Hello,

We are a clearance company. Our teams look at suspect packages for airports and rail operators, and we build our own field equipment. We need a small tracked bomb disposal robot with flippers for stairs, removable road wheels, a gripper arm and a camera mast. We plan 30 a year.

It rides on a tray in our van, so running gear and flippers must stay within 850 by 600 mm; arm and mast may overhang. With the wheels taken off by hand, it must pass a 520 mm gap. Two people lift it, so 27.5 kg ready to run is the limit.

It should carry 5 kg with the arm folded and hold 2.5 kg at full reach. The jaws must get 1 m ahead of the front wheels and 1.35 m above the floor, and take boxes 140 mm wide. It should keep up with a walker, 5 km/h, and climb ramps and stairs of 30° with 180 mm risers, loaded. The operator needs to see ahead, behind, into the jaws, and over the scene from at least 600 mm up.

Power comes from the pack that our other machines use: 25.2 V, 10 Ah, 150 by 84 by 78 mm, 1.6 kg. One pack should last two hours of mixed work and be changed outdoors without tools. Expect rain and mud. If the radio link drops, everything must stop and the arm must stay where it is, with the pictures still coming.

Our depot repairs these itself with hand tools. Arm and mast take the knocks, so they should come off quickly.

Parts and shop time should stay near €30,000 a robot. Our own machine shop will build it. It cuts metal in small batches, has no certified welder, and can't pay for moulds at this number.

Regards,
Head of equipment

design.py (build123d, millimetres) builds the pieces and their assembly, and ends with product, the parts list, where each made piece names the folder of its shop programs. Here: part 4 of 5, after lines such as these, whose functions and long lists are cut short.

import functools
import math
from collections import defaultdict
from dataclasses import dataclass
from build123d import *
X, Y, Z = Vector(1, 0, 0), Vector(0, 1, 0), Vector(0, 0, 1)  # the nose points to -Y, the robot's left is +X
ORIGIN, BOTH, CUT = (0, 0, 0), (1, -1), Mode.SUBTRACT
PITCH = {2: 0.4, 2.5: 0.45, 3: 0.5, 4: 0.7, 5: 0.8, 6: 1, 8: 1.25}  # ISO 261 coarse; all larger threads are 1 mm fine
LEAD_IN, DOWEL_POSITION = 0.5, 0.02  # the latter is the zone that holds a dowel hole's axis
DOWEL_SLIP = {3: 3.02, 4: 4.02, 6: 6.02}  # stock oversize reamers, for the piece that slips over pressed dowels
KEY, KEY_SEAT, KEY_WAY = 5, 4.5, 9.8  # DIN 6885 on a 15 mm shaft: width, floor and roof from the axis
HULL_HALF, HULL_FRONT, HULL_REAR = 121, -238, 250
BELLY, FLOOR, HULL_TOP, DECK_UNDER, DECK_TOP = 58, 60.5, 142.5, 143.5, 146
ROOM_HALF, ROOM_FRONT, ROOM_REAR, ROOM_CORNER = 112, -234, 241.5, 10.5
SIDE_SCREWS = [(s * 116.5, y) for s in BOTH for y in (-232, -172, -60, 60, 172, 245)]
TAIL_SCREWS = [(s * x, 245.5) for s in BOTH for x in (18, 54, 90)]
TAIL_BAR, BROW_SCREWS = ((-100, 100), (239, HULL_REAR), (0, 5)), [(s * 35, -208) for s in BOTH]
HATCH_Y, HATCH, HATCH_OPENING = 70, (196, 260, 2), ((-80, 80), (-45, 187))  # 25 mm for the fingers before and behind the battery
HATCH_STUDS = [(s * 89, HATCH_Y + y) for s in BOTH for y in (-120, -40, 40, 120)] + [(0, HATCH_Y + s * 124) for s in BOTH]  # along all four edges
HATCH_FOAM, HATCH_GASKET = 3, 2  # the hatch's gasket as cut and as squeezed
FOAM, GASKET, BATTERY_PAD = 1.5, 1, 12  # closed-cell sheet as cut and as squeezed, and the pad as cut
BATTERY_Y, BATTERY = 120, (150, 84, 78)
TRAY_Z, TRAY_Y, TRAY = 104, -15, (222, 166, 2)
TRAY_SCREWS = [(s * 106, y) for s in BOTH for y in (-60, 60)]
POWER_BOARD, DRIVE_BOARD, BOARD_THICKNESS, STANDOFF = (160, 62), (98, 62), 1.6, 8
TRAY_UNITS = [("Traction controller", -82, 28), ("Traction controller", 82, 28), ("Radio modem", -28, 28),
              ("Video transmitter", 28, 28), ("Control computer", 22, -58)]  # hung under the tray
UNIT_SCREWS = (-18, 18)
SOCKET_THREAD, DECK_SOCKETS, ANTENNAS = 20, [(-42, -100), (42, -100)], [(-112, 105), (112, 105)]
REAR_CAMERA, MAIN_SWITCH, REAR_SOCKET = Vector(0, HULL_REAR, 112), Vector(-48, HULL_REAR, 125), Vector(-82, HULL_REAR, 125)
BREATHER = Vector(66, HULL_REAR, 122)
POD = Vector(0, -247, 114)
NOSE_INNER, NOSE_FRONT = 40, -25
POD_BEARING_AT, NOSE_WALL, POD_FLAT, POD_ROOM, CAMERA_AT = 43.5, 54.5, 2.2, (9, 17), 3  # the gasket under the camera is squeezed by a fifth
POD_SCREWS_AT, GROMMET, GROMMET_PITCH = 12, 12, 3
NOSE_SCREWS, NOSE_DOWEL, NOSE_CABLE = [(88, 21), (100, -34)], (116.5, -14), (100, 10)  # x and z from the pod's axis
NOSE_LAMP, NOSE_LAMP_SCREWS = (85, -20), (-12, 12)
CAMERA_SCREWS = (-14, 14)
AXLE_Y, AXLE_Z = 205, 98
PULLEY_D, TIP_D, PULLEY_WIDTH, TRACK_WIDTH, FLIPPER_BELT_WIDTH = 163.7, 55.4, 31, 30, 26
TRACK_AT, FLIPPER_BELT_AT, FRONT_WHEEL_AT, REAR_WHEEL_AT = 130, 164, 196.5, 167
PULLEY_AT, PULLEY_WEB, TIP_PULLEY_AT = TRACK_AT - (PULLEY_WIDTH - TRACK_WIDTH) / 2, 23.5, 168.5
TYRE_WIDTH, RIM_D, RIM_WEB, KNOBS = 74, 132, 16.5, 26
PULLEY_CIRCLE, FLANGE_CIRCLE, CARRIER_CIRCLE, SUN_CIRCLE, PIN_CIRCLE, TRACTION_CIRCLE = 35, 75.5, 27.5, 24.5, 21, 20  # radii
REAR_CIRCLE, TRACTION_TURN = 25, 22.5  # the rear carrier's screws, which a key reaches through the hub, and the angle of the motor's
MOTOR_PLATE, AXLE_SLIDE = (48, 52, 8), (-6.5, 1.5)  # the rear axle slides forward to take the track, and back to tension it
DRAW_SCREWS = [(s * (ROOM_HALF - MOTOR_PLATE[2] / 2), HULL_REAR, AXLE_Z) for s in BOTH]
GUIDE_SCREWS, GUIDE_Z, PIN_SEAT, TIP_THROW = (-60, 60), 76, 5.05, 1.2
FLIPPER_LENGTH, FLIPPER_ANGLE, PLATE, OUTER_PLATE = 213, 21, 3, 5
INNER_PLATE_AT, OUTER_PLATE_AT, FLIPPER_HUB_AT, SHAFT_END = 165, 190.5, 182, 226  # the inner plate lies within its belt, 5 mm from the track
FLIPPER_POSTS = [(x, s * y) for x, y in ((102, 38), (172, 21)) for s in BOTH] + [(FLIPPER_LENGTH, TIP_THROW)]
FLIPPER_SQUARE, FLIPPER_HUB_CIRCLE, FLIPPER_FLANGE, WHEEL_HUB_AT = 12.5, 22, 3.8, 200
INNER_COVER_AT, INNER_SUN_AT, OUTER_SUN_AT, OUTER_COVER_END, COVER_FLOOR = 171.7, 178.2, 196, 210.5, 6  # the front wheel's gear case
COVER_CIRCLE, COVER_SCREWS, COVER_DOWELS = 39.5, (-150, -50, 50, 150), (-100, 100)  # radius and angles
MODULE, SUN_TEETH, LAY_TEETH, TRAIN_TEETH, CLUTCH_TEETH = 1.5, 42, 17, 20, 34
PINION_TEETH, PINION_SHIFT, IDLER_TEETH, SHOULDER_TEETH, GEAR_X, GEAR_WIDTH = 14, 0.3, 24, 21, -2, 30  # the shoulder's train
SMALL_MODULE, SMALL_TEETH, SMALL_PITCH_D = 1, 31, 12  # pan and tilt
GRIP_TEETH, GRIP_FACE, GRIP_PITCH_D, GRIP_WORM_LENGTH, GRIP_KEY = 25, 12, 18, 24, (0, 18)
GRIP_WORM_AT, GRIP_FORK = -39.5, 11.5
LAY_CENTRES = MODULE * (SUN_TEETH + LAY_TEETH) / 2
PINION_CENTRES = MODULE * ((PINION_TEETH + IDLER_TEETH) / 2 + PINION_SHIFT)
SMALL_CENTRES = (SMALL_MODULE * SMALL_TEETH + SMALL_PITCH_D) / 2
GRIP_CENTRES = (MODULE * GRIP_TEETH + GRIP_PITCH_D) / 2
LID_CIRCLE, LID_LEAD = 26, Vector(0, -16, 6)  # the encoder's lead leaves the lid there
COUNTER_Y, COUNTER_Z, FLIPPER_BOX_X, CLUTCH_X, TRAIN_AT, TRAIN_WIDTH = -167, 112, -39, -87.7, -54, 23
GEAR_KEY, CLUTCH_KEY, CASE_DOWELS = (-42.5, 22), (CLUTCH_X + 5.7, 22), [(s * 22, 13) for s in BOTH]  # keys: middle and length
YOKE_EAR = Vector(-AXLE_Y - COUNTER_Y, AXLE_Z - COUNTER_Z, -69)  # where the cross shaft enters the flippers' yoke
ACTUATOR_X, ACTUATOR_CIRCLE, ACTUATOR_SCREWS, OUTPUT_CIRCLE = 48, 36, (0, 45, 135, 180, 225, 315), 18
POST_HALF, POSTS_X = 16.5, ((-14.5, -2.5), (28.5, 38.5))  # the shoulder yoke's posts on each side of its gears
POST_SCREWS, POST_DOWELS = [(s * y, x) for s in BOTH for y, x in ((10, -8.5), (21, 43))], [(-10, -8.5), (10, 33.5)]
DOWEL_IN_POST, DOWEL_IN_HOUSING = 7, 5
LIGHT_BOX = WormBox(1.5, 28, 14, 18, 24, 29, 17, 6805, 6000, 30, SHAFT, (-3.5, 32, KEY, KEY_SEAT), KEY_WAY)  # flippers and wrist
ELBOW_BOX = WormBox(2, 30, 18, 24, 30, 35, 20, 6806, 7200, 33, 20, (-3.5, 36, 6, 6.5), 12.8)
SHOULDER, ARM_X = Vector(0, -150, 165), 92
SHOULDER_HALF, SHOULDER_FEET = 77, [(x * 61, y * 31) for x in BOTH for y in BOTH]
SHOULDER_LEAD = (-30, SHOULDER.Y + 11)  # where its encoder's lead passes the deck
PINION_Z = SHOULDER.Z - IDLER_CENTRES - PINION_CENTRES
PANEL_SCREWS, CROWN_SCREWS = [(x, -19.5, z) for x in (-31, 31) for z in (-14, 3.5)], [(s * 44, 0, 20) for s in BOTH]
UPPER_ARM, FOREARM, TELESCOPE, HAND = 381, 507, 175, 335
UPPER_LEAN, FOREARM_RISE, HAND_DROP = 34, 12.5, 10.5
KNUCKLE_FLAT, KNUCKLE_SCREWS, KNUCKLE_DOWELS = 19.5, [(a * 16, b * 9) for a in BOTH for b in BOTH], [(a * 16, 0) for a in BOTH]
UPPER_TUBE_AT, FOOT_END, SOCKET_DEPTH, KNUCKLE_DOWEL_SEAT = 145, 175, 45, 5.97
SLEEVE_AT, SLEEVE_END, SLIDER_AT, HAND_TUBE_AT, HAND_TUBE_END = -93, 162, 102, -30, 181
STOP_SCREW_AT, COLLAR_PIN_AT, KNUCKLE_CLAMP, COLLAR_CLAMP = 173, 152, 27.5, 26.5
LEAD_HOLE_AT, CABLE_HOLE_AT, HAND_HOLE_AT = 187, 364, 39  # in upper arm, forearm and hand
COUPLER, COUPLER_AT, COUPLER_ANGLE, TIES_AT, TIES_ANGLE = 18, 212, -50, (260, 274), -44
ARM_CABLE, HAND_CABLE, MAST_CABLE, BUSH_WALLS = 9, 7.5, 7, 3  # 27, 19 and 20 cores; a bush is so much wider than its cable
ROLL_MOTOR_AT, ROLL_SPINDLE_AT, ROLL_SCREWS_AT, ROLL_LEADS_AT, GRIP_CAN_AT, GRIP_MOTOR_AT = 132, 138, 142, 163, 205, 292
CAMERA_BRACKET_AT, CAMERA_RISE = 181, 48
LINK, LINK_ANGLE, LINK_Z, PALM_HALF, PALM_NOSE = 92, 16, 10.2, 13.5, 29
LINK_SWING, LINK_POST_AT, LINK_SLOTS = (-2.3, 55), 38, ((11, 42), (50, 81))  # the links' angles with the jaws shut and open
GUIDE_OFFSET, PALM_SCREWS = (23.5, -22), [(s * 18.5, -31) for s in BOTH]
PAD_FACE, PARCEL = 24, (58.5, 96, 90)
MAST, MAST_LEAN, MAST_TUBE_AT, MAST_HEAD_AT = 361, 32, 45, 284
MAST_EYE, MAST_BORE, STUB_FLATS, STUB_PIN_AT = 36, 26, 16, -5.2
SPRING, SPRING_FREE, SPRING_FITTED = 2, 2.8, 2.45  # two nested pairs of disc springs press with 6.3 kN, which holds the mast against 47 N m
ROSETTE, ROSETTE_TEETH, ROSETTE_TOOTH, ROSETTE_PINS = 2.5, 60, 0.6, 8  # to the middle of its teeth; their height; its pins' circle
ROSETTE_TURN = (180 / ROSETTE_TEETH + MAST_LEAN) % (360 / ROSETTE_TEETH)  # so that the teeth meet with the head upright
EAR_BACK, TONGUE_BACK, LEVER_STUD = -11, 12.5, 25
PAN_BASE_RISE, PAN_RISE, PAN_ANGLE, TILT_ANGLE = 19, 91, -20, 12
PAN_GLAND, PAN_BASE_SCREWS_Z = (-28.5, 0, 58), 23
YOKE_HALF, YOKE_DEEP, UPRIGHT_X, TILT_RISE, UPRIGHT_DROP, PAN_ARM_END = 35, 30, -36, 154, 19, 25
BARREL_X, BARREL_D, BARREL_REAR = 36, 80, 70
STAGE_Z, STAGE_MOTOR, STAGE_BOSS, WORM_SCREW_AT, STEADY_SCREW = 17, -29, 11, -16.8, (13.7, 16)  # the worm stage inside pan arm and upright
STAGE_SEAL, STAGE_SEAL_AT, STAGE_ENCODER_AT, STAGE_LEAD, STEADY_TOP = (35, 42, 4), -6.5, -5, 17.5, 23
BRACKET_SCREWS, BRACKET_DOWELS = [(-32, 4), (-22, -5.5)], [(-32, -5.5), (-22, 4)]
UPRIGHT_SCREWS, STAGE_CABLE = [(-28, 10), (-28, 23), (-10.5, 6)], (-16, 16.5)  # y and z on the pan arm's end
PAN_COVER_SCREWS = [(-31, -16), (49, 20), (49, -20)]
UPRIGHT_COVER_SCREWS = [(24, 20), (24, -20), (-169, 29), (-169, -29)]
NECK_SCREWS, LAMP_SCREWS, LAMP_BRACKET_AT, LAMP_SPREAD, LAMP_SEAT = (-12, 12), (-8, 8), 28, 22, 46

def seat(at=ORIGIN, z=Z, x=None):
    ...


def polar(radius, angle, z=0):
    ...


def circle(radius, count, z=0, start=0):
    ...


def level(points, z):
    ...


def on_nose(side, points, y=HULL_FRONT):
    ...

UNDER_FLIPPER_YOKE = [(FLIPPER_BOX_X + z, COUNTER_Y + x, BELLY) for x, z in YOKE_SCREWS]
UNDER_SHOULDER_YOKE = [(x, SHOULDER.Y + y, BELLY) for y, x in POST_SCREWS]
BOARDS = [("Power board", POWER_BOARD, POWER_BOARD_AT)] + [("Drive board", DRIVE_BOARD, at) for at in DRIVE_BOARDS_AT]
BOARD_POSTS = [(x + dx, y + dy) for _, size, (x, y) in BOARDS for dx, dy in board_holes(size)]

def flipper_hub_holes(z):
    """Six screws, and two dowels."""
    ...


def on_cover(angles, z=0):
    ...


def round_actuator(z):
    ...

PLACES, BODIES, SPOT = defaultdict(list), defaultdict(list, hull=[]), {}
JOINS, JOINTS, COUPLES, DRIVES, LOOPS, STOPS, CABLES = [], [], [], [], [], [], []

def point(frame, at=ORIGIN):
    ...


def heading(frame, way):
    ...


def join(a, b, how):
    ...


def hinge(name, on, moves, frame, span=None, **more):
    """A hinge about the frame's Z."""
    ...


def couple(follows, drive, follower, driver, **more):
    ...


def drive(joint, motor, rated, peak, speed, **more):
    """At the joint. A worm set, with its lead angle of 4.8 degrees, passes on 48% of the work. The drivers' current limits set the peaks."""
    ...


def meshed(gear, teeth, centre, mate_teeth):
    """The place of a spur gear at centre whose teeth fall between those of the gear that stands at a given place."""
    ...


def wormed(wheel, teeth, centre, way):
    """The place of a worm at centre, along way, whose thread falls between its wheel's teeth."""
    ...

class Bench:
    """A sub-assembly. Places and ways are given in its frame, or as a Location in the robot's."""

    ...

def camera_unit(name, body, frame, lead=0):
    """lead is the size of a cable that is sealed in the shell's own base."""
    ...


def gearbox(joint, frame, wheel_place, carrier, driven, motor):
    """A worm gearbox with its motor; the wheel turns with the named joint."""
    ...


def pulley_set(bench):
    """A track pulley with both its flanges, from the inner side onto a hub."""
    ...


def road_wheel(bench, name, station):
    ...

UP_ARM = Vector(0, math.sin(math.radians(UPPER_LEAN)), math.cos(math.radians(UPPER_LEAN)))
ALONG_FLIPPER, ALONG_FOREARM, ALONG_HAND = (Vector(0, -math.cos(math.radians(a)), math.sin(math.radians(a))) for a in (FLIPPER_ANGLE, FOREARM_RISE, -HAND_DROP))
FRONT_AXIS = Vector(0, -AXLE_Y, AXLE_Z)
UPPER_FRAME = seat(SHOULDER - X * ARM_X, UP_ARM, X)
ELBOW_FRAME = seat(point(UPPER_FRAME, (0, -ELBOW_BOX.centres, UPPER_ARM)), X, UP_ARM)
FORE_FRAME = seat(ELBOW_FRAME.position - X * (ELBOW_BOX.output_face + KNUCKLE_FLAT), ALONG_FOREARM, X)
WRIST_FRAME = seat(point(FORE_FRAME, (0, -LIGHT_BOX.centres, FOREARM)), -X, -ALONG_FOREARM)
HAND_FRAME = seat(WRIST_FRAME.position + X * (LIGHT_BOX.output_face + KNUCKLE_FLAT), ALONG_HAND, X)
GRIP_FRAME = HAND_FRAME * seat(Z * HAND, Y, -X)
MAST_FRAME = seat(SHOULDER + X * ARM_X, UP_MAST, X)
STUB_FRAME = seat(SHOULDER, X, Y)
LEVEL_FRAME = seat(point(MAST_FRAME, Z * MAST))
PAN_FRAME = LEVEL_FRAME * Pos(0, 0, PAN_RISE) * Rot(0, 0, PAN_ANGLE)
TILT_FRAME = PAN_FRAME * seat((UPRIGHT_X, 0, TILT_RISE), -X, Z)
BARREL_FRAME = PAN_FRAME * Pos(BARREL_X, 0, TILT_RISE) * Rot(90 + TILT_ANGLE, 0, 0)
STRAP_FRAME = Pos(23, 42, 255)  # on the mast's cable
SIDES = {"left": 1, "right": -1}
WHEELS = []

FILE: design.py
def fit_nose(robot, hull):
    pod_place = seat(POD, X, -Y)
    unit = Bench("nose", "hull", seat(POD))
    pod = unit.put("Pod", pod_place, body="pod")
    unit.put("Camera gasket", -Y * ((POD_FLAT + CAMERA_AT - GASKET) / 2), -Y, Z, body="pod")
    unit.take(camera_unit("front camera", "pod", seat(POD - Y * CAMERA_AT, -Y, Z), lead=2), -Y)
    for z in CAMERA_SCREWS:
        unit.ring("Sealing washer", (3, 6, 1), (0, POD_SCREWS_AT, z), Y, body="pod")
    unit.screws("Cap", 3, 20, [(0, POD_SCREWS_AT + 1, z) for z in CAMERA_SCREWS], Y, "pod")
    for name, side in SIDES.items():
        half = Bench(f"{name} nose", "hull", seat(POD))
        housing = half.put(f"{name.title()} nose")
        if side > 0:
            drive("front camera", half.motor("Pod", X * NOSE_WALL, -X, "pod", pod_place, 3, 6, Z), 0.3, 0.45, 60)
            half.steps[1] = {"put": half.steps[1]["put"], "path": [[12, 0, 0], [0, 60, 0]]}
        half.bearing(6801, X * side * POD_BEARING_AT, X * side, inner="pod", way=-X * side, on=pod, into=housing)
        half.ring("Seal", (15, 21, 3), X * side * (NOSE_INNER + 0.3), X * side, way=-X * side, press=housing)
        lamp = Vector(side * NOSE_LAMP[0], NOSE_FRONT + 6, NOSE_LAMP[1])
        half.put("Nose lamp", lamp, -Y)
        half.screws("Button", 3, 8, [lamp + Vector(x, -3.5, 0) for x in NOSE_LAMP_SCREWS], -Y)
        unit.take(half, X * side)
        if side < 0:
            unit.within(pod_place).encoder("Small encoder", -Z * (NOSE_WALL + 5), "pod", -Z, housing, pod, 0.2)
            unit.steps[-1] = {"put": unit.steps[-1]["put"], "path": [[-7, 0, 0], [0, 60, 0]]}
        robot.put("Nose grommet", on_nose(side, [NOSE_CABLE], ROOM_FRONT)[0], -Y, press=hull)
        robot.dowels(4, 10, on_nose(side, [NOSE_DOWEL], HULL_FRONT + 5), -Y, press=hull)
    robot.take(unit, -Y)
    robot.screws("Cap", 4, 12, [p for side in BOTH for p in on_nose(side, NOSE_SCREWS, ROOM_FRONT)], Y)
    hinge("front camera", "hull", "pod", pod_place, (-90, 90))

    robot.ring("Cable bush", (3.4, 7, 10), REAR_CAMERA - Y * 10, Y, press=hull)
    robot.take(camera_unit("rear camera", "hull", seat(REAR_CAMERA, Y, Z)), Y)
    robot.screws("Cap", 3, 12, [(0, ROOM_REAR, REAR_CAMERA.Z + z) for z in CAMERA_SCREWS], -Y)
    robot.put("Main switch", MAIN_SWITCH, Y)
    robot.put("Charging socket", REAR_SOCKET, Y)
    robot.put("Charging cap", REAR_SOCKET, Y)
    robot.put("Breather", BREATHER, Y)


def fit_flipper_drive(robot):
    """The clutch, the gearbox on its yoke, and the cross shaft, which it gives."""
    joint, keyed, frame = "flipper counter", seat(FRONT_AXIS, X, ALONG_FLIPPER.cross(X)), seat((FLIPPER_BOX_X, COUNTER_Y, COUNTER_Z), X, Y)
    clutch = Bench("clutch", "flippers", keyed * Pos(0, 0, CLUTCH_X))
    clutch.put("Clutch hub")
    gear = clutch.put("Clutch gear")  # turns with the shaft, though it slips between the linings in a fall
    clutch.put("Clutch nut", Z * 12)
    robot.take(clutch, Vector(0, 0.3, 1).normalized(), 100)
    cross = Bench("cross shaft", "flippers", keyed)
    cross_shaft = cross.put("Cross shaft")
    cross.key(cross_shaft, *CLUTCH_KEY)

    pinion_place = meshed(keyed, CLUTCH_TEETH, point(frame, Z * TRAIN_AT), TRAIN_TEETH)
    counter = Bench(f"{joint} shaft", joint, seat(frame.position, X, heading(pinion_place, X)))
    unit = Bench(f"{joint} unit", "hull", frame)
    yoke = unit.put("Gear yoke")
    box, _, motor, close = gearbox(joint, frame, counter.frame, "hull", joint, "Flipper")
    unit.dowels(4, 12, level(CASE_DOWELS, -LIGHT_BOX.half - 6), Z, press=yoke)
    unit.take(box, Z)
    unit.screws("Cap", 3, 16, circle(LID_CIRCLE, 3, -26, 90), -Z)
    unit.put("Gear spacer", pinion_place * Pos(0, 0, TRAIN_WIDTH), body=joint, way=-Z)
    pinion = unit.put("Train gear", pinion_place, body=joint, way=Y)
    shaft = counter.put("Counter shaft")
    counter.bearing(6902, -Z * 64, outer="hull", on=shaft, into=yoke)
    counter.put("Spacer", Z * TRAIN_AT, -Z, way=Z, travel=80)  # the end screw clamps inner ring, spacers, gear and wheel as one stack
    counter.key(shaft, *GEAR_KEY)
    counter.key(shaft, *LIGHT_BOX.key)
    unit.take(counter, -Z, 100)
    unit.end_cap(Z * LIGHT_BOX.hub_end, body=joint)
    close(unit)
    unit.put("Shaft bush", YOKE_EAR + Z * 4, way=-Z, press=yoke)
    unit.encoder("Encoder", YOKE_EAR - Z * 1.5, "flippers", -Z, yoke, cross_shaft, 0.5)  # after the clutch, so a slip doesn't shift it
    robot.take(unit, Z)
    robot.steps[-1] = {"put": robot.steps[-1]["put"], "path": [[0, 24, 9], [0, 0, 100]]}
    robot.screws("Button", 5, 12, UNDER_FLIPPER_YOKE, -Z)

    robot.take(cross, X, 400)
    robot.within(clutch.frame, "flippers").screws("Set", 4, 10, [(KEY_SEAT + KEY + 10, 0, -3)], X)  # bears on the key
    hinge(joint, "hull", joint, frame)
    hinge("flippers", "hull", "flippers", keyed, (FLIPPER_ANGLE - 180, FLIPPER_ANGLE + 90))
    couple(joint, "flippers", pinion, gear, ratio=-CLUTCH_TEETH / TRAIN_TEETH)
    drive("flippers", motor, 40, 45, 20)  # the clutch slips at the peak
    return cross_shaft


def fit_shoulder_drive(robot):
    """The actuator with its pinion and the idler, on their yoke. Gives the idler."""
    frame = seat((0, SHOULDER.Y, PINION_Z), X, Y)
    idler_place = meshed(seat(SHOULDER, X, UP_ARM), SHOULDER_TEETH, point(frame, (0, PINION_CENTRES, GEAR_X)), IDLER_TEETH)
    pinion_place = meshed(idler_place, IDLER_TEETH, point(frame, Z * GEAR_X), PINION_TEETH)
    unit = Bench("shoulder drive", "hull", frame)
    yoke = unit.put("Shoulder yoke")
    unit.put("Needle bearing", Z * POSTS_X[0][0], way=-Z, press=yoke)
    wheel = Bench("idler", "idler", idler_place)
    idler = wheel.put("Idler")
    wheel.put("Needle bearing", Z, way=-Z, press=idler)
    wheel.put("Needle bearing", Z * (GEAR_WIDTH - 13), press=idler)
    for at, way in ((ORIGIN, -Z), (Z * GEAR_WIDTH, Z)):
        wheel.ring("Shim", (16, 26, 0.4), Vector(at) + way * 0.05, way, body="hull")
    unit.take(wheel, Y)
    unit.dowels(16, 50, [(0, PINION_CENTRES, POSTS_X[1][1])], -Z, hardened=True, press=yoke)

    power = Bench("shoulder actuator", "hull", frame)
    turning = power.within(pinion_place * Pos(0, 0, -GEAR_X), "shoulder pinion")
    motor = power.step([power.copy("Shoulder actuator", Z * ACTUATOR_X), turning.copy("Shoulder actuator output", Z * ACTUATOR_X)], Z)
    pinion = turning.put("Pinion shaft", pinion_place, way=-Z)
    turning.screws("Countersunk", 5, 14, circle(OUTPUT_CIRCLE, 8, ACTUATOR_X - 9), -Z)
    unit.take(power, Z)
    unit.screws("Cap", 4, 20, round_actuator(POSTS_X[1][1]), -Z)
    unit.dowels(6, DOWEL_IN_POST + DOWEL_IN_HOUSING, [(x, DECK_TOP - DOWEL_IN_POST - PINION_Z, z) for x, z in POST_DOWELS], Y, press=yoke)
    robot.take(unit, Z, 110)
    robot.screws("Button", 5, 12, UNDER_SHOULDER_YOKE, -Z)
    hinge("idler", "hull", "idler", idler_place)
    hinge("shoulder pinion", "hull", "shoulder pinion", pinion_place)
    couple("shoulder pinion", "idler", pinion, idler, ratio=-IDLER_TEETH / PINION_TEETH)
    drive("shoulder", motor, 85, 105, 12, brake=True)
    return idler


def fit_rear_axle(robot, name, side):
    body, frame = f"{name} drive", seat((0, AXLE_Y, AXLE_Z), X * side, -Y)
    here = robot.within(frame)
    power = Bench(f"{name} traction motor", "hull", frame)
    power.put("Motor plate", Z * (ROOM_HALF - MOTOR_PLATE[2]))
    motor = power.motor("Traction", Z * (ROOM_HALF - MOTOR_PLATE[2]), Z, body, frame, MOTOR_PLATE[2], 16, polar(1, TRACTION_TURN), "Countersunk")
    here.take(power, -Z)
    here.steps[-1] = {"put": here.steps[-1]["put"], "path": [[-7.5 * side, 0, 0], [0, -3, 0], [0, 0, 100]]}
    unit = Bench(f"{name} rear axle", "hull", frame)
    carrier = unit.put("Rear carrier", Z * HULL_HALF)
    for number, station in ((6804, 123), (6202, 150)):
        unit.bearing(number, Z * station, inner=body, into=carrier)
    unit.ring("Circlip", (31, 37, 1.5), Z * 161)  # DIN 472
    unit.ring("Seal", (20, 35, 7), Z * 163.5, press=carrier)
    turning = unit.within(frame, body)
    axle = turning.put("Rear axle", Z * 109, way=-Z, travel=100)
    turning.put("Seal sleeve", Z * 161)
    turning.key(axle, 75, 20)
    here.take(unit, Z)
    here.screws("Cap", 4, 20, circle(REAR_CIRCLE, 4, HULL_HALF + 4, 45))  # run in loose, and tightened through the hub once the track is taut
    wheel = Bench(f"{name} rear hub", body, frame)
    hub = wheel.put("Rear hub", Z * (PULLEY_AT + PULLEY_WEB))
    wheel.dowels(5, 10, circle(PIN_CIRCLE, 2, REAR_WHEEL_AT + RIM_WEB - 5.5, 90), Z, glue=hub)
    pulley = pulley_set(wheel)
    here.take(wheel, Z)
    here.end_cap(Z * 196.5, body=body)
    hinge(body, "hull", body, seat(point(frame, Z * 146), X))
    drive(body, motor, 10.5, 18, 1140, brake=True)
    return pulley


def gear_case_half(bench, lay, piece, place):
    """Slips a cover, with its seal and its lay shaft bearing, onto a hub."""
    half = Bench(f"{bench.name} cover", "flippers", place)
    cover = half.put(piece)
    half.ring("Seal", (55, 63, 5), Z * 0.5, way=-Z, press=cover)
    half.bearing(6800, (LAY_CENTRES, 0, COVER_FLOOR - 5), inner=lay, into=cover)
    bench.within(place).take(half, Z)


def fit_side(robot, name, side, cross_shaft, rear_pulley):
    """Front axle, track, flipper and both wheels of one side."""
    front, tip, lay, road = (f"{name} {part}" for part in ("front hub", "tip pulley", "lay shaft", "front wheel"))
    frame, arm = seat(FRONT_AXIS, X * side, -Y), seat(FRONT_AXIS, X * side, ALONG_FLIPPER)
    here = robot.within(frame)
    unit = Bench(f"{name} front axle", "hull", frame)
    axle = unit.put("Front axle", Z * HULL_HALF)
    unit.ring("Seal", (15, 21, 3), Z * (HULL_HALF - 6), way=-Z, press=axle)
    unit.put("Axle bush", Z * 163, press=axle)
    here.take(unit, Z, 120)
    here.screws("Cap", 4, 12, circle(CARRIER_CIRCLE, 4, HULL_HALF + 5, 45))

    unit = Bench(front, front, frame)
    hub = unit.put("Front hub", Z * 134)
    unit.bearing(6905, Z * 134, inner="hull", way=-Z, on=axle, into=hub)
    unit.bearing(6905, Z * FLIPPER_BELT_AT, inner="hull", on=axle, into=hub)
    pulley = pulley_set(unit)
    flipper_pulley = unit.put("Flipper pulley", Z * (FLIPPER_BELT_AT + FLIPPER_BELT_WIDTH), -Z, polar(1, 45), way=Z)
    unit.screws("Button", 4, 10, circle(PULLEY_CIRCLE, 4, FLIPPER_BELT_AT + 5, 45))
    gear_case_half(unit, lay, "Inner gear cover", arm * Pos(0, 0, INNER_COVER_AT))
    inner_sun = unit.put("Sun gear", Z * INNER_SUN_AT)
    unit.screws("Countersunk", 3, 16, circle(SUN_CIRCLE, 3, INNER_SUN_AT + 8))
    here.take(unit, Z, 110)
    here.ring("Circlip", (23.9, 30, 1.2), Z * (FLIPPER_BELT_AT + 9))  # DIN 471
    track = here.put("Track", Z * TRACK_AT, x=-X, way="wound")  # with the rear axle slid forward it has 13 mm of slack
    robot.put("Track guide", (side * HULL_HALF, 0, GUIDE_Z), X * side, Y * side)
    robot.screws("Button", 5, 16, [(side * (HULL_HALF + 8), y, GUIDE_Z) for y in GUIDE_SCREWS], X * side)
    draw = Vector(DRAW_SCREWS[BOTH.index(side)])
    robot.ring("Sealing washer", (4, 9, 1), draw, Y)
    robot.screws("Cap", 4, 30, [draw + Y], Y)  # draws the rear axle back

    on_shaft = robot.within(arm, "flippers")
    lay_place = meshed(frame, SUN_TEETH, point(arm, (LAY_CENTRES, 0, INNER_SUN_AT)), LAY_TEETH)
    lay_shaft = on_shaft.put("Lay shaft", lay_place, body=lay)
    flipper = Bench(f"{name} flipper", "flippers", arm)
    boss = flipper.put("Flipper hub", Z * FLIPPER_HUB_AT)
    plate = flipper.put("Outer flipper plate", Z * OUTER_PLATE_AT)
    screws, dowels = flipper_hub_holes(OUTER_PLATE_AT - FLIPPER_FLANGE)
    flipper.screws("Countersunk", 4, 8, screws, -Z)
    flipper.dowels(5, 8, dowels, Z, press=boss)  # hub and plate are a marked pair, reamed while screwed together
    flipper.dowels(4, 14, on_cover(COVER_DOWELS, OUTER_PLATE_AT - 4.5), Z, press=plate)
    *posts, tip_screw = FLIPPER_POSTS
    flipper.step([flipper.copy("Flipper post", p) for p in level(posts, INNER_PLATE_AT + PLATE)], -Z)
    flipper.screws("Countersunk", 4, 12, level(posts, OUTER_PLATE_AT + OUTER_PLATE))
    flipper.put("Inner flipper plate", Z * INNER_PLATE_AT, way=-Z)
    flipper.screws("Countersunk", 4, 10, level(posts, INNER_PLATE_AT), -Z)
    on_shaft.take(flipper, Z)
    idler = Bench(tip, tip, arm * Pos(FLIPPER_LENGTH, 0, TIP_PULLEY_AT))
    tip_pulley = idler.put("Tip pulley")
    tip_axle = idler.copy("Tip axle", Z * (INNER_PLATE_AT + PLATE - TIP_PULLEY_AT), body="flippers")
    idler.bearing(6800, Z * (FLIPPER_BELT_AT + FLIPPER_BELT_WIDTH - TIP_PULLEY_AT - 5), inner="flippers", on=tip_axle, into=tip_pulley)
    idler.step([tip_axle], Z)  # a tube through the empty seat backs the first bearing's inner ring
    idler.bearing(6800, ORIGIN, inner="flippers", way=-Z, on=tip_axle, into=tip_pulley)
    on_shaft.take(idler, X)
    flipper_belt = on_shaft.put("Flipper belt", Z * FLIPPER_BELT_AT, way="wound")  # slack, while the tip pulley lies back between the plates
    on_shaft.screws("Countersunk", 4, 12, [(*tip_screw, OUTER_PLATE_AT + OUTER_PLATE)])
    on_shaft.screws("Countersunk", 4, 10, [(*tip_screw, INNER_PLATE_AT)], -Z)

    unit = Bench(f"{name} wheel hub", road, frame)
    hub = unit.put("Wheel hub", Z * WHEEL_HUB_AT)
    unit.bearing(6901, Z * WHEEL_HUB_AT, inner="flippers", way=-Z, on=cross_shaft, into=hub)
    unit.put("Wheel spacer", Z * (WHEEL_HUB_AT + 6), body="flippers")
    unit.bearing(6901, Z * (SHAFT_END - 6), inner="flippers", on=cross_shaft, into=hub)
    unit.dowels(5, 10, circle(PIN_CIRCLE, 2, FRONT_WHEEL_AT + RIM_WEB - 5.5, 90), Z, glue=hub)
    gear_case_half(unit, lay, "Outer gear cover", arm * seat(Z * OUTER_COVER_END, -Z))
    outer_sun = unit.put("Sun gear", Z * (OUTER_SUN_AT + 8), -Z)
    unit.screws("Countersunk", 3, 16, circle(SUN_CIRCLE, 3, OUTER_SUN_AT), -Z)
    on_shaft.take(unit, Z)
    on_shaft.screws("Countersunk", 3, 25, on_cover(COVER_SCREWS, OUTER_COVER_END))
    on_shaft.end_cap(Z * SHAFT_END)
    WHEELS.append([road, road_wheel(robot.within(frame, road), road, FRONT_WHEEL_AT)])
    rear = robot.within(seat((0, AXLE_Y, AXLE_Z), X * side, -Y), f"{name} drive")
    WHEELS.append([rear.body, road_wheel(rear, f"{name} rear wheel", REAR_WHEEL_AT)])

    hinge(front, "flippers", front, seat(point(frame, Z * 153), X))  # it runs on the hull's axle, in line with the flippers' shaft
    hinge(tip, "flippers", tip, seat(point(idler.frame, Z * 11), X))
    hinge(lay, "flippers", lay, seat(point(lay_place, Z * 17), X))
    hinge(road, "flippers", road, seat(point(frame, Z * 213), X))
    couple(front, rear.body, pulley, rear_pulley, belt=track)
    couple(tip, front, tip_pulley, flipper_pulley, belt=flipper_belt)
    couple(lay, front, lay_shaft, inner_sun, ratio=-SUN_TEETH / LAY_TEETH)
    couple(road, lay, outer_sun, lay_shaft, ratio=-LAY_TEETH / SUN_TEETH)


def fit_deck(robot):
    """The electronics, the deck with its fittings, and the battery."""
    rack = Bench("electronics", "hull", seat(Z * TRAY_Z))
    tray = rack.put("Tray")
    for post in rack.step([rack.copy("Standoff", p) for p in level(BOARD_POSTS, 0)], -Z):
        join(post, tray, "press")
    rack.step([rack.copy(piece, (x, y, 0)) for piece, x, y in TRAY_UNITS], -Z)
    rack.screws("Button", 3, 6, [(x, y + dy, TRAY[2]) for _, x, y in TRAY_UNITS for dy in UNIT_SCREWS])
    rack.step([rack.copy(piece, (*at, STANDOFF)) for piece, _, at in BOARDS], Z)
    rack.screws("Button", 3, 6, level(BOARD_POSTS, STANDOFF + BOARD_THICKNESS))
    robot.take(rack, Z)
    robot.screws("Button", 4, 8, level(TRAY_SCREWS, TRAY_Z + TRAY[2]))
    robot.put("Deck gasket", Z * (HULL_TOP - (FOAM - GASKET) / 2))
    deck = Bench("deck", "hull")
    plate = deck.put("Deck", Z * DECK_UNDER)
    deck.ring("Cable bush", (5, 8, 3), (*SHOULDER_LEAD, DECK_TOP), -Z, press=plate)
    for at in level(HATCH_STUDS, DECK_UNDER):
        deck.put("Stud receptacle", at, -Z, press=plate)
    for piece, places in (("Antenna", ANTENNAS), ("Socket", DECK_SOCKETS)):
        for x, y in places:
            deck.put(piece, (x, y, DECK_TOP))
            deck.put(f"{piece} nut", (x, y, DECK_UNDER), -Z)
    deck.screws("Button", 3, 4, level(BROW_SCREWS, DECK_TOP))  # they blank the accessory holes
    robot.take(deck, Z)
    robot.screws("Button", 4, 10, level(SIDE_SCREWS, DECK_TOP))
    robot.put("Tail bar", Z * DECK_TOP)
    robot.screws("Button", 4, 16, level(TAIL_SCREWS, DECK_TOP + TAIL_BAR[2][1]))
    robot.put("Battery", (0, BATTERY_Y, FLOOR), travel=100)
    robot.put("Hatch gasket", Z * (DECK_TOP - (HATCH_FOAM - HATCH_GASKET) / 2))
    lid = Bench("hatch", "hull", seat(Z * (DECK_TOP + HATCH_GASKET)))
    lid.put("Battery pad", (0, BATTERY_Y, -BATTERY_PAD), way=-Z, glue=lid.put("Hatch"))
    lid.step([lid.copy("Hatch stud", at) for at in level(HATCH_STUDS, HATCH[2])], Z)
    robot.take(lid, Z)
    for number, at in enumerate(level(DECK_SOCKETS, DECK_TOP), 1):
        robot.put("Plug", at, press=f"Socket-{number}")


def build_shoulder(idler):
    frame = seat(SHOULDER, X, UP_ARM)
    unit = Bench("shoulder", "hull", frame)
    housing = unit.put("Shoulder housing", seat(SHOULDER))
    for places, way in ((PANEL_SCREWS, -Y), (CROWN_SCREWS, Z)):  # they blank the accessory holes
        unit.within(seat(SHOULDER)).screws("Button", 3, 3, places, way)
    spindle = Bench("shoulder shaft", "upper arm", frame)
    shaft = spindle.put("Shoulder shaft")
    spindle.bearing(6804, -Z * 70, outer="hull", on=shaft, into=housing)
    spindle.within(frame, "hull").encoder("Shoulder encoder", -Z * 63, "upper arm", Z, housing, shaft)
    for step in spindle.steps[1:]:
        step["travel"] = 130
    gear = unit.within(Location()).put("Shoulder gear", frame * Pos(0, 0, GEAR_X), body="upper arm", way=-Z, press=shaft)
    unit.take(spindle, -Z, 160)
    turning = unit.within(frame, "upper arm")
    turning.put("Spacer", Z * (GEAR_X + GEAR_WIDTH))
    unit.bearing(5902, Z * 31, inner="upper arm", into=housing)
    turning.end_cap(Z * 49)
    pivot = unit.within(STUB_FRAME)
    pivot.put("Mast stub", Z * SHOULDER_HALF, glue=housing)
    pivot.dowels(5, 8, [(10.3, 0, SHOULDER_HALF + STUB_PIN_AT)], X, press=housing)  # takes the pivot's friction
    unit.ring("Seal", (24, 32, 4), -Z * 76, way=-Z, press=housing)
    turning.put("Thrust ring", -Z * 81, way=-Z)
    arm, shank = build_arm()
    unit.take(arm, -Z)
    join(shank, shaft, "press")
    turning.put("Arm cap", -Z * (ARM_X + 11), -Z)
    turning.screws("Cap", 6, 20, [-Z * (ARM_X + 19)], -Z)
    hinge("shoulder", "hull", "upper arm", frame, (UPPER_LEAN - 86, UPPER_LEAN + 92))
    couple("idler", "shoulder", idler, gear, ratio=-SHOULDER_TEETH / IDLER_TEETH)
    return unit


def knuckle_unit(name, body, frame, box, piece):
    """A knuckle on its joint shaft; the frame's Z runs along the tube, its X toward the gearbox."""
    unit = Bench(name, body, frame)
    knuckle = unit.put("Knuckle")
    unit.dowels(6, 10, [(KNUCKLE_FLAT - 5.2, y, z) for y, z in KNUCKLE_DOWELS], X, hardened=True, press=knuckle)
    shaft = unit.put(piece, X * (KNUCKLE_FLAT + box.output_face), X)
    unit.screws("Countersunk", 4, 10, [(KNUCKLE_FLAT + 5, y, z) for y, z in KNUCKLE_SCREWS], X)
    unit.key(shaft, *box.key)
    return unit, knuckle, SPOT[shaft]


def build_gripper(spindle):
    grip = Bench("gripper", "gripper", GRIP_FRAME)
    palm = grip.put("Palm")
    links = {side: GRIP_FRAME * seat(X * side * GRIP_CENTRES, Z, polar(1, 90 - side * LINK_ANGLE)) for side in BOTH}
    worm_place = wormed(links[1], GRIP_TEETH, GRIP_FRAME.position, ALONG_HAND)
    grip.put("Worm bush", Y * 26, -Y, travel=80, press=palm)
    thrust, _ = grip.step([grip.copy("Thrust bearing seat", Y * 21, -Y), grip.copy("Thrust bearing race", Y * 19.5, -Y, body="grip worm")], -Y, 80)  # takes the grip's 1.1 kN
    join(thrust, palm, "press")
    rotor = Bench("grip worm", "grip worm", GRIP_FRAME)  # the bearing is pressed on outside the palm, with the worm's tip on the anvil
    worm = rotor.put("Grip worm", worm_place, way=-Y)
    rotor.bearing(608, -Y * 20, -Y, outer="gripper", on=worm)
    grip.take(rotor, -Y)
    grip.put("Grip coupling ring", Y * (GRIP_WORM_AT + GRIP_FORK), -Y, body="grip worm", glue=worm)
    can = Bench("grip motor", "gripper", HAND_FRAME)
    join(can.put("Grip can", Z * GRIP_CAN_AT, glue=palm), spindle, "glue")
    drive("jaws", can.motor("Grip", Z * GRIP_MOTOR_AT, Z, "grip worm", worm_place, 3, 6, travel=100), 17, 20, 12)
    grip.take(can, -Y)  # before the wheels, so that the worm turns freely as the can is screwed in
    hinge("grip worm", "gripper", "grip worm", worm_place)
    for name, side in (("right", 1), ("left", -1)):
        crank, guide, jaw = (f"{name} {part}" for part in ("drive link", "guide link", "jaw"))
        joint = "jaws" if side > 0 else crank
        unit = Bench(crank, crank, links[side])
        unit.key(unit.put("Drive post", x=X * side), *GRIP_KEY)
        wheel = unit.put("Grip wheel", x=X * side)
        unit.put("Drive link", Z * LINK_Z)
        unit.put("Link post", X * LINK_POST_AT, way=-Z)
        unit.put("Drive link", -Z * (LINK_Z + PLATE), way=-Z)
        for way in (Z, -Z):
            unit.screws("Button", 3, 8, [X * LINK_POST_AT + way * (LINK_Z + PLATE)], way)
        grip.take(unit, X * side)
        hinge(joint, "gripper", crank, seat(links[side].position, -heading(GRIP_FRAME, Z) * side), [end - LINK_ANGLE for end in LINK_SWING] if side > 0 else None)
        if side > 0:
            couple("grip worm", "jaws", worm, wheel, ratio=-GRIP_TEETH)
            grip.put("Palm plate", -Z * (PALM_HALF + PLATE), way=-Z)
            lower_plate = grip.steps.pop()
        else:
            couple(crank, "grip worm", wheel, worm, ratio=-1 / GRIP_TEETH)
    grip.steps.append(lower_plate)
    grip.screws("Button", 4, 10, level(PALM_SCREWS, -PALM_HALF - PLATE), -Z)
    for name, side in (("right", 1), ("left", -1)):
        crank, guide, jaw = (f"{name} {part}" for part in ("drive link", "guide link", "jaw"))
        offset = heading(GRIP_FRAME, (side * GUIDE_OFFSET[0], GUIDE_OFFSET[1], 0))
        unit = Bench(guide, guide, Pos(offset) * links[side])
        post = unit.put("Guide post")
        unit.put("Guide link", Z * LINK_Z, press=post)
        unit.put("Guide link", -Z * (LINK_Z + PLATE), way=-Z, press=post)
        grip.take(unit, Z)
        finger = Bench(jaw, jaw, seat(point(links[side], X * LINK), heading(GRIP_FRAME, Z) * side, heading(GRIP_FRAME, X) * side))
        finger.put("Jaw pad", -X * PAD_FACE, X, way=-X, glue=finger.put("Jaw"))
        grip.take(finger, Y)
        pinned = grip.within(seat(finger.frame.position, heading(GRIP_FRAME, Z), heading(GRIP_FRAME, X)), jaw)
        for x, y in ((0, 0), GUIDE_OFFSET):
            pinned.put("Jaw pin", (side * x, y, 0))
            pinned.put("E-clip", (side * x, y, -14.05), x=-Y, way=Y, travel=12)
        hinge(guide, "gripper", guide, unit.frame)
        hinge(jaw, crank, jaw, pinned.frame)
        LOOPS.append({"between": [guide, jaw], "at": list(finger.frame.position + offset), "axis": list(heading(GRIP_FRAME, Z))})
    grip.put("Palm plate", Z * PALM_HALF)
    grip.screws("Button", 4, 10, level(PALM_SCREWS, PALM_HALF + PLATE))
    return grip


def build_hand():
    hand = Bench("hand", "hand", HAND_FRAME)
    housing = hand.put("Roll housing", Z * ROLL_MOTOR_AT)
    drive("wrist roll", hand.motor("Roll", Z * ROLL_MOTOR_AT, Z, "gripper", HAND_FRAME, 3, 8, polar(1, 45)), 3, 4.5, 90, brake=True)
    roll = Bench("roll spindle", "hand", HAND_FRAME)  # the slip ring is wired on the bench
    spindle = roll.put("Roll spindle", Z * ROLL_SPINDLE_AT, body="gripper")
    nut = roll.put("Roll nut", Z * 192, way=-Z, travel=80, glue=housing)
    roll.ring("Seal", (16, 24, 3), Z * 192.5, way=-Z, press=nut)
    roll.bearing(6001, Z * 184, inner="gripper", way=-Z, on=spindle)
    roll.ring("Circlip", (11.5, 16, 1), Z * 183, body="gripper", way=-Z)  # DIN 471
    ring, rotor = roll.step([roll.copy("Slip ring", Z * 166.5), roll.copy("Slip ring rotor", Z * 166.5, body="gripper")], -Z)
    join(ring, housing, "glue")
    join(rotor, spindle, "glue")
    roll.encoder("Small encoder", Z * 154.5, "gripper", -Z, housing, spindle)
    roll.bearing(6901, Z * 148, inner="gripper", way=-Z, on=spindle)
    hand.take(roll, Z)
    hand.ring("Cable bush", (5, 7, 14), (0, CAMERA_RISE, CAMERA_BRACKET_AT), press=hand.put("Camera bracket", Z * CAMERA_BRACKET_AT))
    hand.screws("Set", 4, 4, [(0, -23, CAMERA_BRACKET_AT + 7)], -Y)
    hand.put("Camera can", (0, CAMERA_RISE, CAMERA_BRACKET_AT + 14))
    hand.take(camera_unit("gripper camera", "hand", HAND_FRAME * Pos(0, CAMERA_RISE, CAMERA_BRACKET_AT + 68)), Z)
    hand.screws("Cap", 3, 60, [(x, CAMERA_RISE, CAMERA_BRACKET_AT + 11.5) for x in CAMERA_SCREWS], -Z)
    hand.put("Camera plug", (33, 0, CAMERA_BRACKET_AT + 7), X, press=hand.put("Camera socket", (29, 0, CAMERA_BRACKET_AT + 7), X))
    pipe = hand.put("Hand tube", Z * HAND_TUBE_AT, way=-Z, travel=130)
    for way in (Y, -X, -Y):
        hand.screws("Button", 3, 5, [way * 17.5 + Z * ROLL_SCREWS_AT], way)
    hand.ring("Cable bush", (HAND_CABLE, HAND_CABLE + BUSH_WALLS, 4), (0, 14.5, HAND_HOLE_AT), Y, press=pipe)
    hand.take(build_gripper(spindle), Z)
    hinge("wrist roll", "hand", "gripper", HAND_FRAME * Pos(0, 0, 184))
    return hand, pipe


def build_arm():
    arm = Bench("arm", "upper arm", UPPER_FRAME)
    elbow_knuckle, elbow_clamp, elbow_key = knuckle_unit("elbow knuckle", "forearm", FORE_FRAME, ELBOW_BOX, "Elbow shaft")
    box, cup, motor, _ = gearbox("elbow", ELBOW_FRAME, elbow_key, "upper arm", "forearm", "Joint")
    shank = arm.put("Arm foot", ORIGIN, X, Z)
    pipe = arm.put("Upper arm tube", Z * UPPER_TUBE_AT)
    arm.clamp(shank, pipe, 35, UPPER_FRAME * seat(Z * FOOT_END, Z, -X))
    arm.ring("Cable bush", (3, 8, 2), (15.5, 0, LEAD_HOLE_AT), X, press=pipe)
    coupler = arm.put("Cable coupler", polar(17.5 + COUPLER / 2, COUPLER_ANGLE, COUPLER_AT), way=polar(1, COUPLER_ANGLE))
    join(arm.put("Coupler tie", Z * COUPLER_AT, x=polar(1, COUPLER_ANGLE), way="tied", tie=pipe), coupler, "tie")
    for station in TIES_AT:
        arm.put("Cable tie", Z * station, x=polar(1, TIES_ANGLE), way="tied", tie=pipe)
    arm.take(box, Z, 150)
    arm.clamp(cup, pipe, 35, UPPER_FRAME * seat(Z * (UPPER_ARM - ELBOW_BOX.motor_face - SOCKET_DEPTH), -Z))
    arm.take(elbow_knuckle, -X)
    arm.within(ELBOW_FRAME, "forearm").end_cap(Z * (ELBOW_BOX.hub_end + 5))
    hinge("elbow", "upper arm", "forearm", ELBOW_FRAME, (-235, 65))  # the controller keeps the hand off the robot's own base
    drive("elbow", motor, 60, 80, 12, brake=True)

    fore = arm.within(FORE_FRAME, "forearm")
    sleeve = fore.put("Forearm sleeve", Z * SLEEVE_AT, travel=130, clamp=elbow_clamp)
    fore.put("Elbow lever", (-8, KNUCKLE_CLAMP, 0), -X, Z)
    cap = fore.put("Tube cap", Z * SLEEVE_AT, way=-Z, glue=sleeve)
    fore.ring("Cable bush", (ARM_CABLE, ARM_CABLE + BUSH_WALLS, 3), Z * SLEEVE_AT, -Z, press=cap)  # the cable slides through it
    slider = Bench("telescope", "slider", FORE_FRAME)
    pipe = slider.put("Forearm tube", Z * SLIDER_AT)
    slider.put("Slider plug", Z * SLIDER_AT, way=-Z, glue=pipe)
    collar = slider.put("Collar", Z * SLEEVE_END, body="forearm", travel=340, clamp=sleeve)
    stop, = slider.screws("Set", 4, 8, [(0, -21.9, STOP_SCREW_AT)], -Y, "forearm")
    slider.ring("Cable bush", (HAND_CABLE, HAND_CABLE + BUSH_WALLS, 4), (0, 11.5, CABLE_HOLE_AT), Y, press=pipe)
    fore.take(slider, Z)
    fore.screws("Set", 4, 5, [(0, -21.1, COLLAR_PIN_AT)], -Y)
    fore.screws("Cap", 5, 16, [(-9, COLLAR_CLAMP, SLEEVE_END - 11)], -X)
    fore.put("Collar knob", (-9, COLLAR_CLAMP, SLEEVE_END + 11), -X)
    JOINTS.append({"name": "telescope", "type": "slide", "on": "forearm", "moves": "slider", "at": list(point(FORE_FRAME, Z * SLEEVE_END)),
                   "axis": list(ALONG_FOREARM), "range": [-TELESCOPE, 0], "holds_by": [collar, pipe]})
    STOPS.extend({"joint": "telescope", "at": at, "between": [pipe, stop]} for at in (-TELESCOPE, 0))

    wrist_knuckle, wrist_clamp, wrist_key = knuckle_unit("wrist knuckle", "hand", HAND_FRAME * seat(ORIGIN, -Z, -X), LIGHT_BOX, "Joint shaft")
    box, cup, motor, _ = gearbox("wrist", WRIST_FRAME, wrist_key, "slider", "hand", "Wrist")
    fore.take(box, Z, 110)
    fore.within(FORE_FRAME, "slider").clamp(cup, pipe, 30, FORE_FRAME * seat(Z * (FOREARM - LIGHT_BOX.motor_face - SOCKET_DEPTH), -Z))
    fore.take(wrist_knuckle, X)
    arm.within(WRIST_FRAME, "hand").end_cap(Z * (LIGHT_BOX.hub_end + 5))
    hinge("wrist", "slider", "hand", WRIST_FRAME, (-100, 140))
    drive("wrist", motor, 35, 50, 10, brake=True)
    hand, pipe = build_hand()
    end = arm.within(HAND_FRAME, "hand")
    end.take(hand, Z)
    join(pipe, wrist_clamp, "clamp")
    end.screws("Cap", 6, 16, [(8, KNUCKLE_CLAMP, 0)], X)
    end.put("Hand cap", Z * HAND_TUBE_AT, way=-Z, glue=pipe)
    return arm, shank

def head_stage(bench, joint, housing, group, spindle, sense):
    """Bearings, spindle, wheel, worm and motor of the pan or the tilt axis; the spindle comes with its group."""
    rotor, axis = f"{joint} worm", Vector(0, SMALL_CENTRES, STAGE_Z)
    bench.bearing(6801, ORIGIN, inner=group.body, way=-Z, on=spindle, into=housing)
    bench.ring("Cable bush", (1.4, 4, 3), X * STAGE_LEAD, press=housing)
    bench.encoder("Small encoder", Z * STAGE_ENCODER_AT, group.body, -Z, housing, spindle, 0.2)
    bench.ring("Seal", STAGE_SEAL, Z * STAGE_SEAL_AT, -Z, press=housing)
    bench.take(group, -Z)  # a tube through the empty seat backs the first bearing's inner ring
    bench.bearing(6801, Z * 7, inner=group.body, on=spindle, into=housing)
    fixed = bench.within(SPOT[spindle], group.body)
    fixed.ring("Shim", (12, 15, 1), Z * 12)
    wheel = fixed.put("Head wheel", Z * STAGE_Z)
    fixed.ring("Circlip", (11.5, 16, 1), Z * (STAGE_Z + 4))  # DIN 471
    worm_place = wormed(SPOT[wheel], SMALL_TEETH, point(bench.frame, axis), heading(bench.frame, X))
    unit = Bench(f"{joint} motor", bench.body, bench.frame)
    bracket = unit.put("Motor bracket")
    motor = unit.motor("Head", axis + X * STAGE_MOTOR, X, rotor, worm_place, 3, 6)
    worm = unit.put("Head worm", worm_place, body=rotor, way=X)
    unit.within(worm_place, rotor).screws("Set", 3, 4, [(0, 5.97, WORM_SCREW_AT)], Y)
    unit.put("Worm steady", way=X)
    bench.take(unit, Z)
    bench.steps[-1] = {"put": bench.steps[-1]["put"], "from": list(heading(bench.frame, Vector(-1 / SMALL_PITCH_D, 0, 1).normalized())), "travel": 40}
    bench.dowels(3, 10, level(BRACKET_DOWELS, 8), Z, press=bracket)
    bench.screws("Cap", 3, 12, level(BRACKET_SCREWS, 18))
    bench.screws("Cap", 3, 25, [(*STEADY_SCREW, STEADY_TOP)])
    hinge(rotor, bench.body, rotor, worm_place)
    couple(rotor, joint, worm, wheel, ratio=sense * SMALL_TEETH)
    drive(joint, motor, 1.5, 3, 45)


def fit_rosette(bench, carrier, face):
    """Pins a serrated plate to a face; the spring pins take up the scatter of its hardened holes."""
    here = bench.within(face)
    pins = [here.put("Spring pin 3x8", p, x=Vector(p.X, p.Y).normalized(), press=carrier) for p in circle(ROSETTE_PINS, 3, -5.8)]
    plate = here.put("Rosette")
    for pin in pins:
        join(plate, pin, "press")
    return plate


def build_mast():
    mast = Bench("mast", "mast", MAST_FRAME)
    shank = mast.put("Mast foot", ORIGIN, X, Z)
    pipe = mast.put("Mast tube", Z * MAST_TUBE_AT, glue=shank)
    ear = mast.put("Mast head", Z * MAST_HEAD_AT, clamp=pipe)
    mast.screws("Cap", 5, 16, [(24, -8, MAST_HEAD_AT + 16)], -Y)
    fixed_teeth = fit_rosette(mast, ear, MAST_FRAME * seat((-ROSETTE, 0, MAST), X, Z))

    camera = Bench("barrel", "barrel", BARREL_FRAME)
    barrel = camera.put("Barrel")
    for way, z in ((-X, 0), (Y, -20)):
        camera.ring("Cable bush", (5.4, 7, 4), way * (BARREL_D / 2 - 4) + Z * z, way, press=barrel)
    tilt_spindle = camera.put("Tilt spindle", TILT_FRAME * Rot(0, 0, -TILT_ANGLE), way=-X)
    camera.screws("Cap", 4, 12, [(-48, 0, z) for z in NECK_SCREWS], -X)
    camera.steps[-1]["travel"] = 70
    camera.put("Zoom camera", Z * (4 - BARREL_REAR), travel=140)
    camera.screws("Countersunk", 3, 10, [(x, 0, -BARREL_REAR) for x in CAMERA_SCREWS], -Z)
    camera.put("Barrel glass", Z * 63, glue=camera.put("Bezel", Z * 60))
    lamps = Bench("lamps", "barrel", BARREL_FRAME * Pos(0, 0, LAMP_BRACKET_AT))
    lamps.put("Lamp bracket")
    for side in BOTH:
        lamps.step([lamps.copy(piece, (side * LAMP_SPREAD, LAMP_SEAT + 17, 0)) for piece in ("Head lamp", "Head lamp lens")], Y)
        lamps.screws("Button", 4, 10, [(side * LAMP_SPREAD, LAMP_SEAT - 5, z) for z in LAMP_SCREWS], -Y)
    camera.take(lamps, Y)
    camera.screws("Button", 4, 10, [(0, LAMP_SEAT, LAMP_BRACKET_AT + z) for z in LAMP_SCREWS], Y)

    base = Bench("pan base", "pan base", LEVEL_FRAME)
    cup = base.put("Pan base")
    teeth = fit_rosette(base, cup, LEVEL_FRAME * seat(X * ROSETTE, -X, Z) * Rot(0, 0, ROSETTE_TURN))
    base.put("Gland", PAN_GLAND, -X)
    for way in (X, Y, -X, -Y):  # they blank the accessory holes
        base.screws("Button", 3, 4, [way * 28.5 + Z * PAN_BASE_SCREWS_Z], way)
    pan_spindle = base.put("Pan spindle", PAN_FRAME, glue=cup)
    head = Bench("head", "head", PAN_FRAME)
    pan_arm = head.put("Pan arm")
    head.ring("Cable bush", (6, 8, 13), (UPRIGHT_X + 10, *STAGE_CABLE), -X, press=pan_arm)
    head_stage(head, "pan", pan_arm, base, pan_spindle, -1)
    head.put("Pan cover", Z * YOKE_DEEP)
    head.screws("Countersunk", 3, 8, level(PAN_COVER_SCREWS, YOKE_DEEP + PLATE))
    upright = Bench("upright", "head", TILT_FRAME)
    head_stage(upright, "tilt", upright.put("Upright"), camera, tilt_spindle, 1)
    head.take(upright, -X)
    head.screws("Cap", 4, 10, [(UPRIGHT_X - 3, y, z) for y, z in UPRIGHT_SCREWS], -X)
    side = head.within(TILT_FRAME)
    side.put("Upright cover", Z * YOKE_DEEP)
    side.screws("Countersunk", 3, 16, level(UPRIGHT_COVER_SCREWS, YOKE_DEEP + 9))

    top = mast.within(LEVEL_FRAME)
    top.take(head, X)
    lever = top.put("Head lever", X * TONGUE_BACK, X, Vector(0, 1, -0.1).normalized(), body="head lever")
    pivot = {"on": "mast", "at": list(LEVEL_FRAME.position), "axis": list(X)}
    JOINTS.append({"name": "head lever", "type": "screw", "moves": "head lever", **pivot, "pitch": PITCH[8], "holds_by": [lever, cup],
                   "range": [0, 360 * (LEVER_STUD - TONGUE_BACK - ROSETTE) / PITCH[8]], "comes_out": True})
    JOINTS.append({"name": "head level", "type": "turn-slide", "moves": "pan base", **pivot, "holds_by": [fixed_teeth, teeth],  # a turn of the lever lets the teeth part
                   "range": {"slide": [0, PITCH[8]], "turn": [-92 - MAST_LEAN, 92 - MAST_LEAN]}, "after": {"head lever": 360, "head level.slide": PITCH[8]}})
    hinge("pan", "pan base", "head", PAN_FRAME, (-180 - PAN_ANGLE, 180 - PAN_ANGLE))
    hinge("tilt", "head", "barrel", TILT_FRAME, (TILT_ANGLE - 45, TILT_ANGLE + 90))
    return mast, shank


def dowel_positions():
    """Dowel holes that are reamed apart from their mates hold a close position."""
    holes = {"Knuckle": (KNUCKLE_DOWEL_SEAT, [(KNUCKLE_FLAT - 2, y, z) for y, z in KNUCKLE_DOWELS]),
             "Joint shaft": (DOWEL_SLIP[6], level(KNUCKLE_DOWELS, 2 - LIGHT_BOX.output_face)),
             "Elbow shaft": (DOWEL_SLIP[6], level(KNUCKLE_DOWELS, 2 - ELBOW_BOX.output_face)),
             "Gear yoke": (4, level(CASE_DOWELS, -LIGHT_BOX.half - 2)),
             "Worm housing": (DOWEL_SLIP[4], level(CASE_DOWELS, 2 - LIGHT_BOX.half)),
             "Shoulder yoke": (6, [(x, DECK_TOP - PINION_Z - 2, z) for x, z in POST_DOWELS]),
             "Shoulder housing": (DOWEL_SLIP[6], [(x, y, DECK_TOP - SHOULDER.Z + 2) for y, x in POST_DOWELS]),
             "Motor bracket": (3, level(BRACKET_DOWELS, 14)),
             "Pan arm": (DOWEL_SLIP[3], level(BRACKET_DOWELS, 10)),
             "Upright": (DOWEL_SLIP[3], level(BRACKET_DOWELS, 10))}
    return {piece: {"features": [{"at": list(at), "d": d, "position": DOWEL_POSITION} for at in points]} for piece, (d, points) in holes.items()}


def build_robot():
    robot = Bench("robot", "hull")
    fit_nose(robot, robot.put("Hull"))
    cross_shaft, idler = fit_flipper_drive(robot), fit_shoulder_drive(robot)
    pulleys = {name: fit_rear_axle(robot, name, side) for name, side in SIDES.items()}
    fit_deck(robot)

    module = build_shoulder(idler).within(STUB_FRAME)
    washer = module.put("Friction washer", Z * (ARM_X - 13))
    mast, eye = build_mast()
    module.take(mast, Z)
    module.put("Friction washer", Z * (ARM_X + 11))
    module.put("Keyed washer", Z * (ARM_X + 13))
    pair = SPRING + SPRING_FITTED
    waist = ARM_X + 13 + PLATE + pair
    for side, nested in ((-Z, SPRING), (-Z, 0), (Z, 0), (Z, SPRING)):
        module.put("Disc spring", Z * waist + side * nested, side, way=Z)
    module.put("Mast nut", Z * (waist + pair))
    module.screws("Set", 4, 10, [(0, STUB_FLATS / 2 + 10, waist + pair + 4)], Y)  # keeps the nut's setting
    hinge("mast lean", "hull", "mast", seat(MAST_FRAME.position, X), (MAST_LEAN - 81, MAST_LEAN + 80), holds_by=[washer, eye])
    robot.take(module, Z)
    robot.screws("Cap", 5, 16, [(x, SHOULDER.Y + y, DECK_TOP + 6) for x, y in SHOULDER_FEET])

    for name, side in SIDES.items():
        fit_side(robot, name, side, cross_shaft, pulleys[name])
    robot.put("Cable strap", STRAP_FRAME, way="tied")
    robot.within(GRIP_FRAME, "gripper").put("Parcel", (0, 82, 12), way=Y)
    return robot.steps


ORDER = build_robot()


# Electrics
# Battery rail, 25.2 V, 50 A at peak: by an XT60 plug to the power board. The capped rear socket charges it through a diode and a 5 A fuse.
# Two 12 V rails of 3 A each, from two converters behind the main switch and a 3 A fuse. One stays in the hull: computer, modem and video
# transmitter (0.9 A). The other (1.7 A) has a 1 A fuse for each outlet: the hull's two cameras, the gripper camera by the arm's socket, the zoom
# camera by the mast's, the nose lamps, and the head lamps on a pair of their own. The computer switches and dims each pair of lamps by a transistor.
# All cameras end at the video transmitter.
# Motor rails, 24 V, 24 A each: relay 1 feeds the left traction controller (20 A fuse, 2.5 mm2) and the shoulder actuator (10 A);
# relay 2 the right controller (20 A) and both drive boards (10 A). These fuse their brake output at 1 A, and make 3.3 V twice: for themselves
# with channels 1 and 4, and for the encoders of channels 2 and 3, so that a short in the mast leaves flippers and pod at work.
# Stop: the main switch cuts everything. The console's stop or a lost link opens the watchdog's transistor under the relays' coils, which cuts
# all drives and lets the spring brakes of traction, shoulder, elbow, wrist and roll close while the cameras stay on.
# Traction motors, their brakes and encoders: one traction controller each, by an 8 mm cable. The shoulder actuator has its own driver.
# Drive board 1, by the arm's socket on the right: elbow (limit 2.25 A), wrist (1.15), roll (0.63) and, through the slip ring, jaws (0.56,
# or less for a gentle grip), the three brakes, and the ring encoders of elbow, wrist and roll. It also reads the shoulder's ring encoder.
# Drive board 2: flippers (2.2 A) and pod (0.12) in the hull, pan and tilt (0.33) by the mast's socket on the left, and their four ring encoders.
# The jaws find their zero by closing at a low current. The computer talks to actuator, controllers and boards by CAN, which ends in
# 120 ohms at the actuator and at drive board 1, and sends the zoom commands by the mast's socket.
# The arm's cable has 27 cores: 8 for the motors (0.25 mm2), and of 0.14 mm2 8 for their encoders, 3 for the ring encoders, 2 for 3.3 V, 2 for the
# brakes, 2 for 12 V, and a coax. 19 go on to the hand. The mast's has 20: 4 for the motors, 6 for the encoders, a coax, and a pair each for 3.3 V,
# 12 V, lamps and zoom commands. The 3.3 V and brake pairs are spliced under the deck sockets and at each branch; the arm's takes channel 2's 3.3 V.
# Every lead ends in a keyed plug; that of a motor or ring encoder fits one socket of its drive board only.
# A lead that branches off a cable starts at the branch

def cable(d, *runs):
    """Each run is (body, frame, stops); a stop is (x, y, z, the way in which the cable runs there)."""
    CABLES.append({"d": d, "finish": "black rubber", "through": [[body, list(point(frame, stop[:3])), list(heading(frame, stop[3]).normalized())]
                                                                  for body, frame, stops in runs for stop in stops]})
